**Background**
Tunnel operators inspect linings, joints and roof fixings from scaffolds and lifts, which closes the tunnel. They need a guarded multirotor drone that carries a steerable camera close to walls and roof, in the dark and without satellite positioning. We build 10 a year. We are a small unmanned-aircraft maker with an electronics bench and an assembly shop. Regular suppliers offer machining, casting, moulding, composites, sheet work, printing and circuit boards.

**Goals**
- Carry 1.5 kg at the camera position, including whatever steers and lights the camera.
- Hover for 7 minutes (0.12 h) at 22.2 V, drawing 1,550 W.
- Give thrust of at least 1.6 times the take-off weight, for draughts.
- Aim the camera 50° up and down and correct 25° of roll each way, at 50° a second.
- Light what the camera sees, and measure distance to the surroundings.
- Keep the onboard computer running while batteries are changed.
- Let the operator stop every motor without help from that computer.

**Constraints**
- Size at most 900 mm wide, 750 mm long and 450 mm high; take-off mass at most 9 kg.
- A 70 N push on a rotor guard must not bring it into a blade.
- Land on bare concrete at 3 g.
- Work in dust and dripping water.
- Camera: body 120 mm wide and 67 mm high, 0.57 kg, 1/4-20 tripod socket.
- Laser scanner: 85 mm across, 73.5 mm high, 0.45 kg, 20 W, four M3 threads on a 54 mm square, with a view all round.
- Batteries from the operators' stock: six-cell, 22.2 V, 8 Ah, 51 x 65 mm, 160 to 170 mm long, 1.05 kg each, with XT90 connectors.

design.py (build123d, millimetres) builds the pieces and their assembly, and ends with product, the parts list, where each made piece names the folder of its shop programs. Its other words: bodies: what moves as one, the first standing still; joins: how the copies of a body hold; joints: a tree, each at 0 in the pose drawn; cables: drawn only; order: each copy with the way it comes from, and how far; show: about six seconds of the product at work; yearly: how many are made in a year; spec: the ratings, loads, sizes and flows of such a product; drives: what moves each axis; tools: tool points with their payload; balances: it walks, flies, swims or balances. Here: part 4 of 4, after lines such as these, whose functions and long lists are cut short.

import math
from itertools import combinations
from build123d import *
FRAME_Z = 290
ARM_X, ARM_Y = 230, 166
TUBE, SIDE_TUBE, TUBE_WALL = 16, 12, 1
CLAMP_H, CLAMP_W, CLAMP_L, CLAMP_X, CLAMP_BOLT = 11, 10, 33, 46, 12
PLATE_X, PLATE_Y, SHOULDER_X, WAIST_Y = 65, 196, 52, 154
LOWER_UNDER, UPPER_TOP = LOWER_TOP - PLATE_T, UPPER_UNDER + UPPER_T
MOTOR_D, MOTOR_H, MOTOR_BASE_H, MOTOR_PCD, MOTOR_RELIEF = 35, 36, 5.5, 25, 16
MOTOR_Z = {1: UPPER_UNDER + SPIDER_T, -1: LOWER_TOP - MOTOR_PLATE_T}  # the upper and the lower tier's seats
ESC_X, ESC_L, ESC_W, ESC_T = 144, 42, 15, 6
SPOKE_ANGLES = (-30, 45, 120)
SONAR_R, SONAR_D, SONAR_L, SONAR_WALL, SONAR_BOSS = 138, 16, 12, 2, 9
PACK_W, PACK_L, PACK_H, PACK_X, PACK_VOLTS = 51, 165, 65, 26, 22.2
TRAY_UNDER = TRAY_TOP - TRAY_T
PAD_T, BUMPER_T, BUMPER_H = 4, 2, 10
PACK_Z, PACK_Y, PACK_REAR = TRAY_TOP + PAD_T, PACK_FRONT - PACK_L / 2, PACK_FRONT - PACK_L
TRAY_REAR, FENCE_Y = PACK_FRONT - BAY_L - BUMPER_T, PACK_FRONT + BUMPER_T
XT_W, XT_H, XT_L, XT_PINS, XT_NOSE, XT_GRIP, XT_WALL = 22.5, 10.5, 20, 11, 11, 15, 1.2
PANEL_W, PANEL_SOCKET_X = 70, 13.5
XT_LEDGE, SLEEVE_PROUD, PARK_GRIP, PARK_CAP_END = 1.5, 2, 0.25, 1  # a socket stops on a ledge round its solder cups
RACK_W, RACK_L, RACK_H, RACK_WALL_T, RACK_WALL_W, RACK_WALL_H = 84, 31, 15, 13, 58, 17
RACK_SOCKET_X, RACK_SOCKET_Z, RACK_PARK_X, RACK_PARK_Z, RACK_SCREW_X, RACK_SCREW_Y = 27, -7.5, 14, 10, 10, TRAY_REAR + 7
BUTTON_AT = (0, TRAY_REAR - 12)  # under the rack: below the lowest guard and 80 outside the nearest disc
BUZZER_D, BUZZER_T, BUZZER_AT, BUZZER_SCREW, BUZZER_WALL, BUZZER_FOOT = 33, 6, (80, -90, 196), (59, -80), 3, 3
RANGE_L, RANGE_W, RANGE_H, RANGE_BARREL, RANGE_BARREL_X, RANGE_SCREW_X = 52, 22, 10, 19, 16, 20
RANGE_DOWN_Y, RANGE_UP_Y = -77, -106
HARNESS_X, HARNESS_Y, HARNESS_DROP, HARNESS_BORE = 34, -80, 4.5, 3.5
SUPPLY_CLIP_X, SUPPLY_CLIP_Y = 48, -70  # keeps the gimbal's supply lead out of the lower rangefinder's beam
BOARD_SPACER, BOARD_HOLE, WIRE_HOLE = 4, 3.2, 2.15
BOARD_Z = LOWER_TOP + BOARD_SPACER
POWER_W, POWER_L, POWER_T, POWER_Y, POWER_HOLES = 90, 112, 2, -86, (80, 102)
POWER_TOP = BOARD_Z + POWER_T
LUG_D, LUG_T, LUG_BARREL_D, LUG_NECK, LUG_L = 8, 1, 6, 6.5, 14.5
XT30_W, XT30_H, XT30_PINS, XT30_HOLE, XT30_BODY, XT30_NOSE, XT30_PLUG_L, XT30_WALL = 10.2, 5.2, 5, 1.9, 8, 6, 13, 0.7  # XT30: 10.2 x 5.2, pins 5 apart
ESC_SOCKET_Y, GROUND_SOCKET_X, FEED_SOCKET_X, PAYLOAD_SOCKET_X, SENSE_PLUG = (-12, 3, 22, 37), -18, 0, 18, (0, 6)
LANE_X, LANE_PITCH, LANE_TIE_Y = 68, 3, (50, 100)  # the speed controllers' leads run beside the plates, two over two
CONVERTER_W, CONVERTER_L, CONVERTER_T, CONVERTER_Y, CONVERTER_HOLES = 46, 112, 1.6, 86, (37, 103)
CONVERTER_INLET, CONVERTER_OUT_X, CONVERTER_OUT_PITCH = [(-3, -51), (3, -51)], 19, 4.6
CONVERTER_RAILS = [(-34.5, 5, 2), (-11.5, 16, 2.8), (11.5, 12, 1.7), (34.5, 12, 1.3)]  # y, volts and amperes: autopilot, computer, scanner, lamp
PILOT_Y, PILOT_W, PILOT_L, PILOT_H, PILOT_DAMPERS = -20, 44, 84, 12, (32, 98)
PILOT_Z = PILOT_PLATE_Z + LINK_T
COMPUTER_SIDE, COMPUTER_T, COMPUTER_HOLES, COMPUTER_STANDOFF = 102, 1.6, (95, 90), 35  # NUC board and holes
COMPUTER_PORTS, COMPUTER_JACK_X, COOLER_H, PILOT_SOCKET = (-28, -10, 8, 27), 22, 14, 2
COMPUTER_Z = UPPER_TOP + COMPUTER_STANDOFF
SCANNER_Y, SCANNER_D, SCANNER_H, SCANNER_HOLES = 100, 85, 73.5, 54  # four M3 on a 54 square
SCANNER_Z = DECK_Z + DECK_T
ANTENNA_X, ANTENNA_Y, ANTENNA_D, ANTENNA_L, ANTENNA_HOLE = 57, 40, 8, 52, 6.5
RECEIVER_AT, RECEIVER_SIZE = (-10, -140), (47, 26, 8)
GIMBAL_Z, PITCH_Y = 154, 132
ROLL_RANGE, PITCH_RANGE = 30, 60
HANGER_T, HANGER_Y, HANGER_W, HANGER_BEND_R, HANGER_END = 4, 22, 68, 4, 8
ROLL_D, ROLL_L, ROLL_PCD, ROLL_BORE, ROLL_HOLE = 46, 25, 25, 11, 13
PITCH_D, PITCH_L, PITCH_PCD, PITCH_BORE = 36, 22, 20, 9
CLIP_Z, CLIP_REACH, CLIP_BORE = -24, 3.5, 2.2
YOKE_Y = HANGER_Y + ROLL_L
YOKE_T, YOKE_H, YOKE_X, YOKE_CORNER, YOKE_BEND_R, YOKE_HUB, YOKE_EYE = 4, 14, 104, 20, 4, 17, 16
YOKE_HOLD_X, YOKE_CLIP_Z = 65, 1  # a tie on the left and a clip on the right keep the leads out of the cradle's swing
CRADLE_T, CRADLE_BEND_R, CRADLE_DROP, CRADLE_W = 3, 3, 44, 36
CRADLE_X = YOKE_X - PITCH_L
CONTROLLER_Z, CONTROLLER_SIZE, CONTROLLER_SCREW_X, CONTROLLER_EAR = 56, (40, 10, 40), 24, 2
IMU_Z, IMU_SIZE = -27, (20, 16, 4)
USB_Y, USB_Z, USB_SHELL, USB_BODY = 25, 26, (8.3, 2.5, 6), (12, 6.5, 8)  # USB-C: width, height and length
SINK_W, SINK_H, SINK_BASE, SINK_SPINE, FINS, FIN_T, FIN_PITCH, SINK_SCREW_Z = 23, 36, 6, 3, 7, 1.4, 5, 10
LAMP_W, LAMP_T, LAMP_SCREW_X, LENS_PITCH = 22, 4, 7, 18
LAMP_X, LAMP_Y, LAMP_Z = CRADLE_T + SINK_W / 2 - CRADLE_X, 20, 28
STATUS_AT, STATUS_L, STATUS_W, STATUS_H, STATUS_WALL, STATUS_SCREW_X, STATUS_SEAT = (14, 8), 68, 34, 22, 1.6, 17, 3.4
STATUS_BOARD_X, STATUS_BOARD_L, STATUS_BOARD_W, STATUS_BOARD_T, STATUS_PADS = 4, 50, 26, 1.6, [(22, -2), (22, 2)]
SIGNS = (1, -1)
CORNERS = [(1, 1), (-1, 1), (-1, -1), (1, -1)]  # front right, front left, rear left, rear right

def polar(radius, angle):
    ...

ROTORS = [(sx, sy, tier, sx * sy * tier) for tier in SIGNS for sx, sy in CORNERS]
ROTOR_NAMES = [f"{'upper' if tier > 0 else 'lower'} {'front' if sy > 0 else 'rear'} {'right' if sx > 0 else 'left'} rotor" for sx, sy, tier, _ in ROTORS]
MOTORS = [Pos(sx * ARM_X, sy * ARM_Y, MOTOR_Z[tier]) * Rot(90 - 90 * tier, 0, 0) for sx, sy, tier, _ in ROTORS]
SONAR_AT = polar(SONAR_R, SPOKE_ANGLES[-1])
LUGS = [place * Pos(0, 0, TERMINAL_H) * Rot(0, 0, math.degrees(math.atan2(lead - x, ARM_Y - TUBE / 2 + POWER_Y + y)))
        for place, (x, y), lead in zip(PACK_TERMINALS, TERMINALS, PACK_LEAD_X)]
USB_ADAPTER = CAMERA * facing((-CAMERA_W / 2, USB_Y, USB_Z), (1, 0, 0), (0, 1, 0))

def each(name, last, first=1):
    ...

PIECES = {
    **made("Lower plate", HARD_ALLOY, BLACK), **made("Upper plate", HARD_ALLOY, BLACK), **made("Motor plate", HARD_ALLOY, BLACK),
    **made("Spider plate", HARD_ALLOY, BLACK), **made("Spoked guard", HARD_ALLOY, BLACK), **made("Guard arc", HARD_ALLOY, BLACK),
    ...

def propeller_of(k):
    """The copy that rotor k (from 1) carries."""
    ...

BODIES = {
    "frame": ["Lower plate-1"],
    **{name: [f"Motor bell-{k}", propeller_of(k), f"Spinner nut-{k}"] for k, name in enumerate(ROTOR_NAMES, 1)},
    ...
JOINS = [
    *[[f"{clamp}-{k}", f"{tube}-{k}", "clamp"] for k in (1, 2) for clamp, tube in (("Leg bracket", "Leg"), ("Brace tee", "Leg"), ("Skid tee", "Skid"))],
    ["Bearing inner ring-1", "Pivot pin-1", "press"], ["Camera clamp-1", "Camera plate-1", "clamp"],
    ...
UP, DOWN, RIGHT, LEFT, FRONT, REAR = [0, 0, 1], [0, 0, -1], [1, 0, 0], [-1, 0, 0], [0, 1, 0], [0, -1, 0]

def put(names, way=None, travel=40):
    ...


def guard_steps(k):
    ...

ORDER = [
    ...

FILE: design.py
    {"group": "gimbal", "steps": [
        put("Gimbal hanger-1"), put(each("Roll stop", 2), FRONT, 10), put(["Roll stator-1", "Roll rotor-1"], FRONT),
        put(each("Roll stop screw", 2) + each("Roll stator screw", 4), REAR, 15),
        put("Gimbal controller-1", REAR, 15), put(each("Controller screw", 2), REAR, 15), put("Gimbal yoke-1", FRONT, 20),
        put(each("Roll rotor screw", 4), FRONT, 15), put("Cable clip-2", FRONT, 10),
        put("Roll grommet-1", REAR, 10), put("Roll grommet-2", FRONT, 10), put("Yoke grommet-1", LEFT, 10), put("Yoke grommet-2", RIGHT, 10)]},
    put("@gimbal", DOWN, 20), put(each("Hanger screw", 4), DOWN, 15), *[{"put": [f"Lanyard strap-{k}"], "in_place": "tied"} for k in (1, 2)],
    put("@cradle", FRONT, 60), put(each("Yoke screw", 4), LEFT, 15), put(each("Yoke screw", 8, 5), RIGHT, 15),
    {"put": ["Yoke tie-1"], "in_place": "tied"},
    put(each("Status spacer", 2), DOWN, 10), put("Status board-1", DOWN, 10), put("Status cover-1", DOWN, 15), put(each("Status screw", 2), DOWN, 30),
    put("@camera", FRONT, 80),

    *[step for k in range(1, 5) for step in guard_steps(k)],
    put(each("Spoke screw", 12), UP, 15), put(each("Spoke nut", 12), DOWN, 100), put(each("Sonar screw", 4), DOWN, 15),
    put(each("Guard screw", 4), UP, 15), *[{"put": [f"Guard nut-{k}"], "path": [[0, 0, -8], [0, 30 * sy, 0]]} for k, (_, sy) in enumerate(CORNERS, 1)],
    *[{"put": [f"Cable tie-{k}"], "in_place": "tied"} for k in range(1, 5)],
    put("Guard stay-1", RIGHT, 150), put("Guard stay-2", LEFT, 150), put(each("Stay spacer", 2), DOWN, 15),
    put(each("Link screw", 12, 9) + each("Stay screw", 2), UP, 25), put(each("Link nut", 12, 9) + each("Stay nut", 2), DOWN, 10),
    put([propeller_of(k) for k in range(1, 5)], UP, 100), put(each("Spinner nut", 4), UP, 20),
    put([propeller_of(k) for k in range(5, 9)], DOWN, 170), put(each("Spinner nut", 8, 5), DOWN, 20),
    put(each("Post stud", 16), UP, 20), put(each("Lower post", 16), DOWN, 15), put(each("Upper post", 16), UP, 15),
    put(each("Guard arc", 4), UP, 20), put(each("Post screw", 16), UP, 15), put(each("Guard arc", 8, 5), DOWN, 10), put(each("Post screw", 32, 17), DOWN, 15),
    put(each("Guard link", 4), DOWN, 10), put(each("Link screw", 8), UP, 15), put(each("Link nut", 8), DOWN, 10),

    *[{"put": [f"Battery-{k}"], "path": [[0, 0, BUMPER_H + 4], [0, -220, 0]]} for k in (1, 2)],
    *[{"put": [f"Battery strap-{k}"], "in_place": "threaded"} for k in (1, 2)],
    put(each("Power plug", 5), REAR, 20),
]


def cable(d, finish, *way):
    """A cable along a line of corners, each rounded; a body's name among them says what carries those that follow."""
    points, bodies, body = [], [], "frame"
    for item in way:
        if isinstance(item, str):
            body = item
        else:
            points, bodies = points + [Vector(item)], bodies + [body]
    runs = [b - a for a, b in zip(points, points[1:])]
    turns = [0, *[math.tan(math.radians(a.get_angle(b)) / 2) for a, b in zip(runs, runs[1:])], 0]
    room = [run.length / max(a + b, 0.01) for run, a, b in zip(runs, turns, turns[1:])]
    through = [(bodies[0], points[0], runs[0])]
    for k in range(1, len(runs)):
        cut = turns[k] * min(4.5 * d, room[k - 1], room[k])
        through += [(bodies[k], points[k] - runs[k - 1].normalized() * cut, runs[k - 1]), (bodies[k], points[k] + runs[k].normalized() * cut, runs[k])]
    through.append((bodies[-1], points[-1], runs[-1]))
    through = [a for a, b in zip(through, through[1:]) if (a[1] - b[1]).length > 0.2] + through[-1:]
    return {"d": d, "finish": f"{finish} rubber", "through": [[body, [round(v, 2) for v in at], [round(v, 3) for v in way.normalized()]]
                                                              for body, at, way in through]}


# Wire sizes over the insulation, and the ways that the cables take
# Most signal leads have several cores but are drawn as one, without their small plugs; the braided sleeves that guard the leads
# in the tubes' slots and the plates' windows, and the packs' balance leads, are left out
AWG10, AWG14, AWG16, AWG18, AWG20, AWG22, AWG24, SIGNAL = 5, 3.3, 2.8, 2.3, 1.8, 1.5, 1.2, 1.5
LEAD_COLOURS = ("red", "black")
CONVERTER_TOP, PORT_Z, PLUG_Z = BOARD_Z + CONVERTER_T, PILOT_Z + PILOT_H / 2, POWER_TOP + XT30_H / 2
SIDE_PLUG_X, FRONT_PLUG_Y = POWER_W / 2 + XT30_PLUG_L, POWER_Y + POWER_L / 2 + XT30_PLUG_L
PORT_X, PORT_REAR, PORT_FRONT = PILOT_W / 2 - PILOT_SOCKET, PILOT_Y - PILOT_L / 2 + PILOT_SOCKET, PILOT_Y + PILOT_L / 2 - PILOT_SOCKET
COMPUTER_PORT_Z = COMPUTER_Z + COMPUTER_T + 6
RISE_Y = FENCE_Y + 6  # leads from under the tray rise between the fence and the gimbal controller


def corner_cables(sx, sy):
    """Supply, signal and phases of both rotors, and the sonar's lead. The supply runs beside the plates to its plugs, the signals inside the cross tube."""
    arm = lambda x, out, up: (sx * x, sy * (ARM_Y + out), FRAME_Z + up)
    inboard, outboard, face, lane, high = ESC_X - ESC_L / 2, ESC_X + ESC_L / 2, (TUBE + ESC_T) / 2, 3.2, 3.5
    upper, lower = (MOTOR_Z[tier] - FRAME_Z + 3 * tier for tier in SIGNS)
    near_plug, far_plug = [POWER_Y + y for y in ESC_SOCKET_Y[::-sy][:2]]
    to_autopilot = lambda x, out, y: [arm(x, out, high), (sx * x, PILOT_Y + sy * y, FRAME_Z + high), (sx * x, PILOT_Y + sy * y, PORT_Z),
                                      (sx * PORT_X, PILOT_Y + sy * y, PORT_Z)]
    cables = []
    for colour, k in zip(LEAD_COLOURS, (sx * sy, -sx * sy)):
        up, pin = k * LANE_PITCH / 2, -sy * k * XT30_PINS / 2
        to_plug = lambda x, y: [arm(x, -14, face + up), arm(x, -38, up), (sx * x, y + pin + sy * 20, FRAME_Z + up), (sx * x, y + pin, PLUG_Z),
                                (sx * SIDE_PLUG_X, y + pin, PLUG_Z)]
        cables += [cable(AWG16, colour, arm(inboard, k * lane, face), arm(100, k * lane, face), arm(LANE_X + LANE_PITCH, 3, face + up),
                         *to_plug(LANE_X + LANE_PITCH, far_plug)),
                   cable(AWG16, colour, arm(inboard, face, k * lane), arm(112, face, k * lane), arm(86, face + 2, face + up), arm(LANE_X, face + 2, face + up),
                         *to_plug(LANE_X, near_plug))]
    for k in (-1, 0, 1):
        end = ARM_X - math.sqrt((MOTOR_D / 2) ** 2 - (3 * k) ** 2)
        cables += [cable(AWG16, "black", arm(outboard, 4.5 * k, face), arm(178, 4.5 * k, face), arm(198, 3 * k, upper), arm(end, 3 * k, upper)),
                   cable(AWG16, "black", arm(outboard, face, 4.5 * k), arm(174 + 2 * k, face, 4.5 * k), arm(186 + 2 * k, face, lower), arm(202, 3 * k, lower),
                         arm(end, 3 * k, lower))]
    sonar_x, sonar_y, eye = ARM_X + SONAR_AT[0], SONAR_AT[1], CLAMP_H + SONAR_D / 2 + SONAR_WALL + 2
    spoke = [arm(ARM_X + x, y, CLAMP_H + 1.2) for x, y in (polar(radius, SPOKE_ANGLES[-1]) for radius in (SONAR_R - 28, 80))]
    return cables + [
        cable(SIGNAL, "white", arm(inboard, 0, face), arm(118, 0, face), arm(100, 0, high), *to_autopilot(37, 0, 18)),
        cable(SIGNAL, "white", arm(inboard, face, 0), arm(118, face, 0), arm(100, 2, 0), *to_autopilot(35, 2, 13)),
        cable(SIGNAL, "black", arm(sonar_x, sonar_y + SONAR_BOSS / 2, eye), arm(sonar_x, sonar_y - 9, eye), *spoke, arm(188, 48, CLAMP_H + 1), arm(197, 17, 0),
              arm(180, -2, 0), *to_autopilot(39, -2, 23)),
    ]


def supply_cables(side):
    """One pack's main and charge leads, the panel's leads to the power board, and those of one socket of the rack."""
    plug_end, park_end, under = -PLATE_Y - XT_GRIP, TRAY_REAR - RACK_WALL_T - PARK_CAP_END - XT_GRIP, TRAY_UNDER + RACK_SOCKET_Z
    cables = []
    for colour, k, lug in zip(LEAD_COLOURS, (-1, 1), LUGS[2:] if side > 0 else LUGS[:2]):
        pin, plug_x = k * XT_PINS / 2, (PAYLOAD_SOCKET_X if side > 0 else GROUND_SOCKET_X) - k * XT30_PINS / 2
        barrel = [(lug * Pos(0, -LUG_L - back, LUG_T - LUG_BARREL_D / 2)).position for back in (5, 0)]
        main, park, rack, pack_top = side * PANEL_SOCKET_X + pin, side * RACK_PARK_X + pin, side * RACK_SOCKET_X + pin, PACK_Z + PACK_H - 6
        lane, clipped = side * HARNESS_X + pin / 2, TRAY_UNDER - HARNESS_DROP
        cables += [
            cable(AWG10, colour, (main + side * 18, PACK_REAR, pack_top), (main + side * 18, plug_end - 19, pack_top), (main, plug_end - 19, FRAME_Z),
                  (main, plug_end, FRAME_Z)),
            cable(AWG10, colour, (main, XT_L - PLATE_Y, FRAME_Z), (main, -ARM_Y, FRAME_Z), *barrel),
            cable(AWG14, colour, (park + side * 23, PACK_REAR, PACK_Z + 22), (park + side * 23, park_end - 13, PACK_Z + 22),
                  (park, park_end - 13, TRAY_UNDER + RACK_PARK_Z),
                  (park, park_end, TRAY_UNDER + RACK_PARK_Z)),
            cable(AWG16, colour, (rack, TRAY_REAR, under), (rack, -155, under), (lane, -105, clipped), (lane, -60, clipped), (plug_x, -20, under - 4 + 2 * k),
                  (plug_x, RISE_Y, under - 4 + 2 * k), (plug_x, RISE_Y, PLUG_Z), (plug_x, FRONT_PLUG_Y, PLUG_Z)),
        ]
    return cables


def through_roll(x, up):
    """Through the roll motor's hollow shaft, where a lead twists freely, and along the yoke toward the side that x is on."""
    side, z, lane = math.copysign(1, x), GIMBAL_Z + up, 10 - abs(x)
    return [(x, HANGER_Y + 8, z), "yoke", (x, YOKE_Y + 12 + lane, z), (side * 35, YOKE_Y + lane, z), (side * (84 - lane / 2), YOKE_Y + lane, z),
            (side * (107 - lane), YOKE_Y + 27, z)]


def through_pitch(side, ahead, up):
    """Under the yoke's arm, round a loop, and in through the hollow pitch axis."""
    y, z, wide = PITCH_Y + ahead, GIMBAL_Z + up, side * (124 + ahead)
    return [(side * (99 + ahead), 88 - ahead / 2, z - 12), (wide, 102 - ahead / 2, z - 12), (wide, y, z), (side * 100, y, z), "cradle"]


def twin(d, *way):
    """A red and a black core side by side; a Vector among the corners says how they lie apart from there on."""
    red, black = [], []
    for item in way:
        if isinstance(item, Vector):
            half = item / 2
        elif isinstance(item, str):
            red, black = red + [item], black + [item]
        else:
            red, black = red + [Vector(item) + half], black + [Vector(item) - half]
    return [cable(d, "red", *red), cable(d, "black", *black)]


def from_converter(rail, d, apart, rise, *way):
    x, y, pads = CONVERTER_OUT_X, CONVERTER_Y + CONVERTER_RAILS[rail][0], Vector(0, CONVERTER_OUT_PITCH)
    return twin(d, pads, (x, y, CONVERTER_TOP), pads + apart, (x, y, rise), Vector(apart), *way)


CONTROLLER_LOW, CONTROLLER_HIGH = (GIMBAL_Z + CONTROLLER_Z + side * CONTROLLER_SIZE[2] / 2 for side in (-1, 1))
PORT_YS = [PILOT_Y + y for y in COMPUTER_PORTS]
LAMP_SWITCH_AT = (-CONVERTER_OUT_X, CONVERTER_Y + CONVERTER_RAILS[-1][0])
CLIP_X = CRADLE_X - CRADLE_T - CLIP_REACH
STATUS_Y, STATUS_Z = PITCH_Y + STATUS_AT[1], GIMBAL_Z - CRADLE_DROP - BOARD_SPACER + 0.5

# Rails
#   22.2 V, 92 A in hover and 215 A with all eight motors at their peak of 26 A: two packs, each by 10 AWG through an XT90-S plug, which is the isolator,
#     a bolted lug and a 125 A fuse to the power board. Each plug bears 46 A in hover, and 108 A for the seconds of full throttle.
#     The packs have no cut-off of their own, which would drop the craft: the autopilot sounds the buzzer at 3.6 V a cell, and lands at 3.5.
#     They work in parallel, and are charged off the craft and changed as a pair: both come out before either goes in.
#     The rack's right socket feeds the gimbal controller (5 A fuse).
#   22.2 V 4.5 A to the converter (10 A fuse): through one diode from the packs, or through another from a 24 V ground supply at the rack's left socket.
#     That keeps the computer running while packs are changed; it reaches neither the packs, nor their sockets, nor the motors.
#   5 V 2 A: converter to autopilot, which passes it on to receiver, rangefinders, sonars, buzzer and arming button.
#   16 V 2.8 A: converter to computer.  12 V 1.7 A: converter to scanner.  12 V 1.3 A: converter to lamp.  Each stage has its own fuse.
# Drivers and inputs
#   Each rotor motor: its own 40 A controller, by three 16 AWG phases; 16 AWG supply by an XT30 plug on the power board;
#     two-core signal lead from the autopilot.
#   Roll and pitch motors: gimbal controller, by a three-core phase lead and an encoder lead each; it also serves the inertial sensor and the status lamp.
#   Scanner: Ethernet, camera: USB, autopilot: serial line, antennas: coaxial lead, all to the computer, whose blower is its own.
#   Rangefinders, sonars, current sense, gimbal command, and the enable input of the lamp's converter stage: autopilot.
#   The arming button and the receiver's kill channel stop all eight motor outputs there, on its output processor; a controller without a signal stops too.
#   No axis has a brake.
CABLES = [
    *[lead for sx, sy in CORNERS for lead in corner_cables(sx, sy)],
    *[lead for side in SIGNS for lead in supply_cables(side)],
    # converter: its feed, then autopilot, computer, scanner and lamp by two cores each
    *[cable(AWG18, colour, *[(FEED_SOCKET_X + k * XT30_PINS / 2, along, PLUG_Z) for along in (FRONT_PLUG_Y, -8)], (FEED_SOCKET_X, 8, PLUG_Z + k * AWG18 / 2),
            (x, 24, PLUG_Z), (x, CONVERTER_Y + y, CONVERTER_TOP + AWG18 / 2))
      for colour, k, (x, y) in zip(LEAD_COLOURS, SIGNS, CONVERTER_INLET)],
    *from_converter(0, AWG22, (2, 0, 0), 310, (8, 42, 310), (8, 42, PORT_Z), (8, PORT_FRONT, PORT_Z)),
    *from_converter(1, AWG20, (2.2, 0, 0), 312, (COMPUTER_JACK_X + 3, 45, 312), (COMPUTER_JACK_X, 45, COMPUTER_PORT_Z),
                    (COMPUTER_JACK_X, PILOT_Y + COMPUTER_SIDE / 2, COMPUTER_PORT_Z)),
    *from_converter(2, AWG20, (2.2, 0, 0), 312, (0, 44, 312), (0, 44, SCANNER_Z + 10), (0, SCANNER_Y - SCANNER_D / 2, SCANNER_Z + 10)),
    *from_converter(3, AWG24, (1.4, 0, 0), 296, (CONVERTER_OUT_X, 112, 296), (12, 100, 296), (12, 3, 296), (12, 3, 180), Vector(0, 0, -1.3),
                    (-3.7, 3, GIMBAL_Z - 1.2), *through_roll(-3.7, -1.2), *through_pitch(-1, 2.2, 0), (LAMP_X - 3, PITCH_Y + 2.2, GIMBAL_Z), Vector(1.3, 0),
                    *[(LAMP_X - 3, PITCH_Y + LAMP_Y + LAMP_T / 2, GIMBAL_Z + up) for up in (0, LAMP_Z - SINK_H / 2)]),
    # computer: scanner, autopilot, antennas, camera
    cable(4, "blue", (COMPUTER_SIDE / 2, PORT_YS[3], COMPUTER_PORT_Z), (69, PORT_YS[3], COMPUTER_PORT_Z), (69, SCANNER_Y, SCANNER_Z + 10),
          (SCANNER_D / 2 + 6, SCANNER_Y, SCANNER_Z + 10)),
    cable(2, "black", (COMPUTER_SIDE / 2, PORT_YS[1], COMPUTER_PORT_Z), (63, PORT_YS[1], COMPUTER_PORT_Z), (63, PILOT_Y, PORT_Z), (PORT_X, PILOT_Y, PORT_Z)),
    *[cable(SIGNAL, "black", (side * ANTENNA_X, ANTENNA_Y, UPPER_TOP - 7), (side * ANTENNA_X, ANTENNA_Y, FRAME_Z - 2), (side * 44, 26, FRAME_Z - 2),
            (side * 44, -2, FRAME_Z - 2),
            (side * 44, -2, COMPUTER_Z)) for side in SIGNS],
    cable(3, "black", (COMPUTER_SIDE / 2, PORT_YS[2], COMPUTER_PORT_Z), (76, PORT_YS[2], COMPUTER_PORT_Z), (76, 24, 300), (74, 24, 250), (52, 12, 175),
          (22, -2, GIMBAL_Z - 8), (-0.7, -2, GIMBAL_Z - 2.8),
          *through_roll(-0.7, -2.8), *through_pitch(-1, -0.8, -1.6), (-74, PITCH_Y - 0.8, GIMBAL_Z - 1.6),
          *[(USB_ADAPTER * Pos(0, 0, -USB_BODY[2] - back)).position for back in (4, 0)]),
    # autopilot: lamp switch, current sense, receiver, arming button, rangefinders, buzzer, gimbal command
    *twin(SIGNAL, Vector(0, CONVERTER_OUT_PITCH), (*LAMP_SWITCH_AT, CONVERTER_TOP), Vector(2, CONVERTER_OUT_PITCH), (*LAMP_SWITCH_AT, 312), Vector(2, 0),
          (-CONVERTER_OUT_X, 58, 312), (-8, 40, PORT_Z), (-8, PORT_FRONT, PORT_Z)),
    cable(2, "white", (0, POWER_Y + SENSE_PLUG[1], POWER_TOP), (0, POWER_Y + SENSE_PLUG[1], 297), (0, -40, 297), (0, -40, PILOT_Z)),
    cable(SIGNAL, "white", (-30, RECEIVER_AT[1] + RECEIVER_SIZE[1] / 2, 307), (-30, -90, 307), (-8, -78, PORT_Z), (-8, PORT_REAR, PORT_Z)),
    cable(SIGNAL, "red", *[(BUTTON_AT[0], y, TRAY_UNDER - RACK_H - 3) for y in (BUTTON_AT[1] + 6, -165)],
          *[(-HARNESS_X, y, TRAY_UNDER - HARNESS_DROP) for y in (-110, -55)], *[(-10, y, TRAY_UNDER - HARNESS_DROP) for y in (-20, RISE_Y)],
          (-10, RISE_Y, PILOT_Z)),
    *twin(SIGNAL, Vector(2, 0), (0, RANGE_UP_Y + RANGE_W / 2, 309), (0, -88, 309), (0, -77, PORT_Z), (0, PORT_REAR, PORT_Z)),
    *twin(SIGNAL, Vector(2, 0), (0, RANGE_DOWN_Y + RANGE_W / 2, TRAY_UNDER - 5), (-6.5, RISE_Y, TRAY_UNDER - 5), (-6.5, RISE_Y, PILOT_Z)),
    # The buzzer's lead leaves it downward, away from the lower rotor, and runs through the right harness clip.
    cable(SIGNAL, "red", *[(BUZZER_AT[0], BUZZER_AT[1] - BUZZER_T / 2, BUZZER_AT[2] - BUZZER_D / 2 - drop) for drop in (0, 7)],
          (HARNESS_X, -104, TRAY_UNDER - 8), *[(HARNESS_X, y, TRAY_UNDER - HARNESS_DROP) for y in (-90, -74)],
          *[(x, y, TRAY_UNDER - 2) for x, y in ((HARNESS_X, -64), (10, -50), (10, RISE_Y))], (10, RISE_Y, PILOT_Z)),
    *twin(SIGNAL, Vector(2, 0), (7, -2, PILOT_Z), (7, -2, 262), (7, 12, 248), (7, 12, CONTROLLER_HIGH)),
    # gimbal controller: supply, phases and encoder of the roll motor and of the pitch motor, inertial sensor, status lamp
    *twin(AWG18, Vector(-XT_PINS, 0), *[(RACK_SOCKET_X, y, TRAY_UNDER + RACK_SOCKET_Z) for y in (TRAY_REAR - XT_L - XT_GRIP, -231)], Vector(-2.6, 0, -2.6),
          (38, -231, 152), (45, -150, 165), Vector(-2.6, 0), *[(SUPPLY_CLIP_X, y, TRAY_UNDER - HARNESS_DROP) for y in (-112, -55)],
          Vector(-2.6, 0, -2.6), (40, 11, 174), (16, 11, 174), Vector(-2.6, 0), (16, 11, CONTROLLER_LOW)),
    cable(2.5, "black", (-CONTROLLER_SIZE[0] / 2, 12, 200), (-42, 12, 200), (-42, HANGER_Y + 3.5, GIMBAL_Z), (-ROLL_D / 2, HANGER_Y + 3.5, GIMBAL_Z)),
    cable(SIGNAL, "white", (CONTROLLER_SIZE[0] / 2, 12, 200), (42, 12, 200), (42, HANGER_Y + 3.5, GIMBAL_Z), (ROLL_D / 2, HANGER_Y + 3.5, GIMBAL_Z)),
    cable(2.5, "black", (-6, 11, CONTROLLER_LOW), (-2.5, 7, GIMBAL_Z + 2.5), *through_roll(-2.5, 2.5), (-YOKE_X + 3.5, 100, GIMBAL_Z + 2),
          (-YOKE_X + 3.5, PITCH_Y - PITCH_D / 2, GIMBAL_Z)),
    cable(1.2, "white", (-3, 14, CONTROLLER_LOW), (-0.2, 11, GIMBAL_Z + 4.5), *through_roll(-0.2, 4.5), (-YOKE_X + 3.5, 100, GIMBAL_Z + 4.5),
          (-YOKE_X + 3.5, PITCH_Y - PITCH_D / 2 + 0.5, GIMBAL_Z + 4.5)),
    cable(2, "white", (0, 11, CONTROLLER_LOW), (-0.9, 4, GIMBAL_Z + 0.3), *through_roll(-0.9, 0.3), *through_pitch(-1, -0.6, 1.5),
          (-64, PITCH_Y - 0.6, GIMBAL_Z + 1.5), (-64, PITCH_Y, GIMBAL_Z + IMU_Z), (CRADLE_T - CRADLE_X + IMU_SIZE[2], PITCH_Y, GIMBAL_Z + IMU_Z)),
    *twin(1, Vector(1.2, 0), (6, 11, CONTROLLER_LOW), Vector(1, -1, 1), (2.5, 8, GIMBAL_Z + YOKE_CLIP_Z),
          *through_roll(2.5, YOKE_CLIP_Z), *through_pitch(1, 0, 0),
          Vector(0, -1.1), (CLIP_X, PITCH_Y, GIMBAL_Z), (CLIP_X, PITCH_Y, 125), (69, STATUS_Y, 118), (61, STATUS_Y, 102),
          (STATUS_AT[0] + STATUS_L / 2, STATUS_Y, STATUS_Z + 0.3),
          Vector(0, -2 * STATUS_PADS[1][1]), (STATUS_AT[0] + STATUS_BOARD_X + STATUS_PADS[0][0], STATUS_Y, STATUS_Z)),
]


def hover(seconds, **gimbal):
    """The rotors' angles after so many seconds, and the gimbal's."""
    turns = 5 * seconds
    return {**{name: 360 * turns * sense for name, (_, _, _, sense) in zip(ROTOR_NAMES, ROTORS)}, **gimbal}

product = {
    "name": "Guarded coaxial octocopter for tunnel inspection",
    "yearly": 10,
    "pieces": PIECES,
    "bodies": BODIES,
    "joins": JOINS,
    "joints": [
        *[{"name": name, "type": "hinge", "on": "frame", "moves": name, "at": list(motor.position), "axis": UP} for name, motor in zip(ROTOR_NAMES, MOTORS)],
        {"name": "roll", "type": "hinge", "on": "frame", "moves": "yoke", "at": [0, YOKE_Y, GIMBAL_Z], "axis": FRONT, "range": [-ROLL_RANGE, ROLL_RANGE]},
        {"name": "pitch", "type": "hinge", "on": "yoke", "moves": "cradle", "at": [0, PITCH_Y, GIMBAL_Z], "axis": RIGHT, "range": [-PITCH_RANGE, PITCH_RANGE]},
    ],
    # The gimbal's stops lie 2 degrees past its ranges. All torques are estimates from the motors' sizes
    "drives": [
        *[{"joint": name, "by": [f"Motor stator-{k}", f"Motor bell-{k}"], "rated": 0.35, "peak": 0.5, "speed": 9000 * 6}
          for k, name in enumerate(ROTOR_NAMES, 1)],
        {"joint": "roll", "by": ["Roll stator-1", "Roll rotor-1"], "rated": 0.2, "peak": 0.4, "speed": 60},
        {"joint": "pitch", "by": ["Pitch stator-1", "Pitch rotor-1"], "rated": 0.12, "peak": 0.3, "speed": 60},
    ],
    "tools": [{"on": "Gimbal hanger-1", "at": [0, PITCH_Y, GIMBAL_Z], "payload_kg": 1.5}],
    "balances": True,  # it flies; unpowered it stands on its skids
    "cables": CABLES,
    "order": ORDER,
    "show": [
        {"move": hover(1), "seconds": 1, "steady": True},
        {"move": hover(2, pitch=-PITCH_RANGE), "light": True, "seconds": 1, "steady": True},
        {"move": hover(4, pitch=PITCH_RANGE), "seconds": 2, "steady": True},
        {"move": hover(5, pitch=0, roll=ROLL_RANGE), "seconds": 1, "steady": True},
        {"move": hover(6, roll=-ROLL_RANGE), "seconds": 1, "steady": True},
        {"move": hover(7, roll=0), "seconds": 1, "steady": True},
    ],
    "spec": {"grams": 8200, "size": [805, None, 445], "volts": PACK_VOLTS, "watts": 2050, "run_hours": 0.12},
}
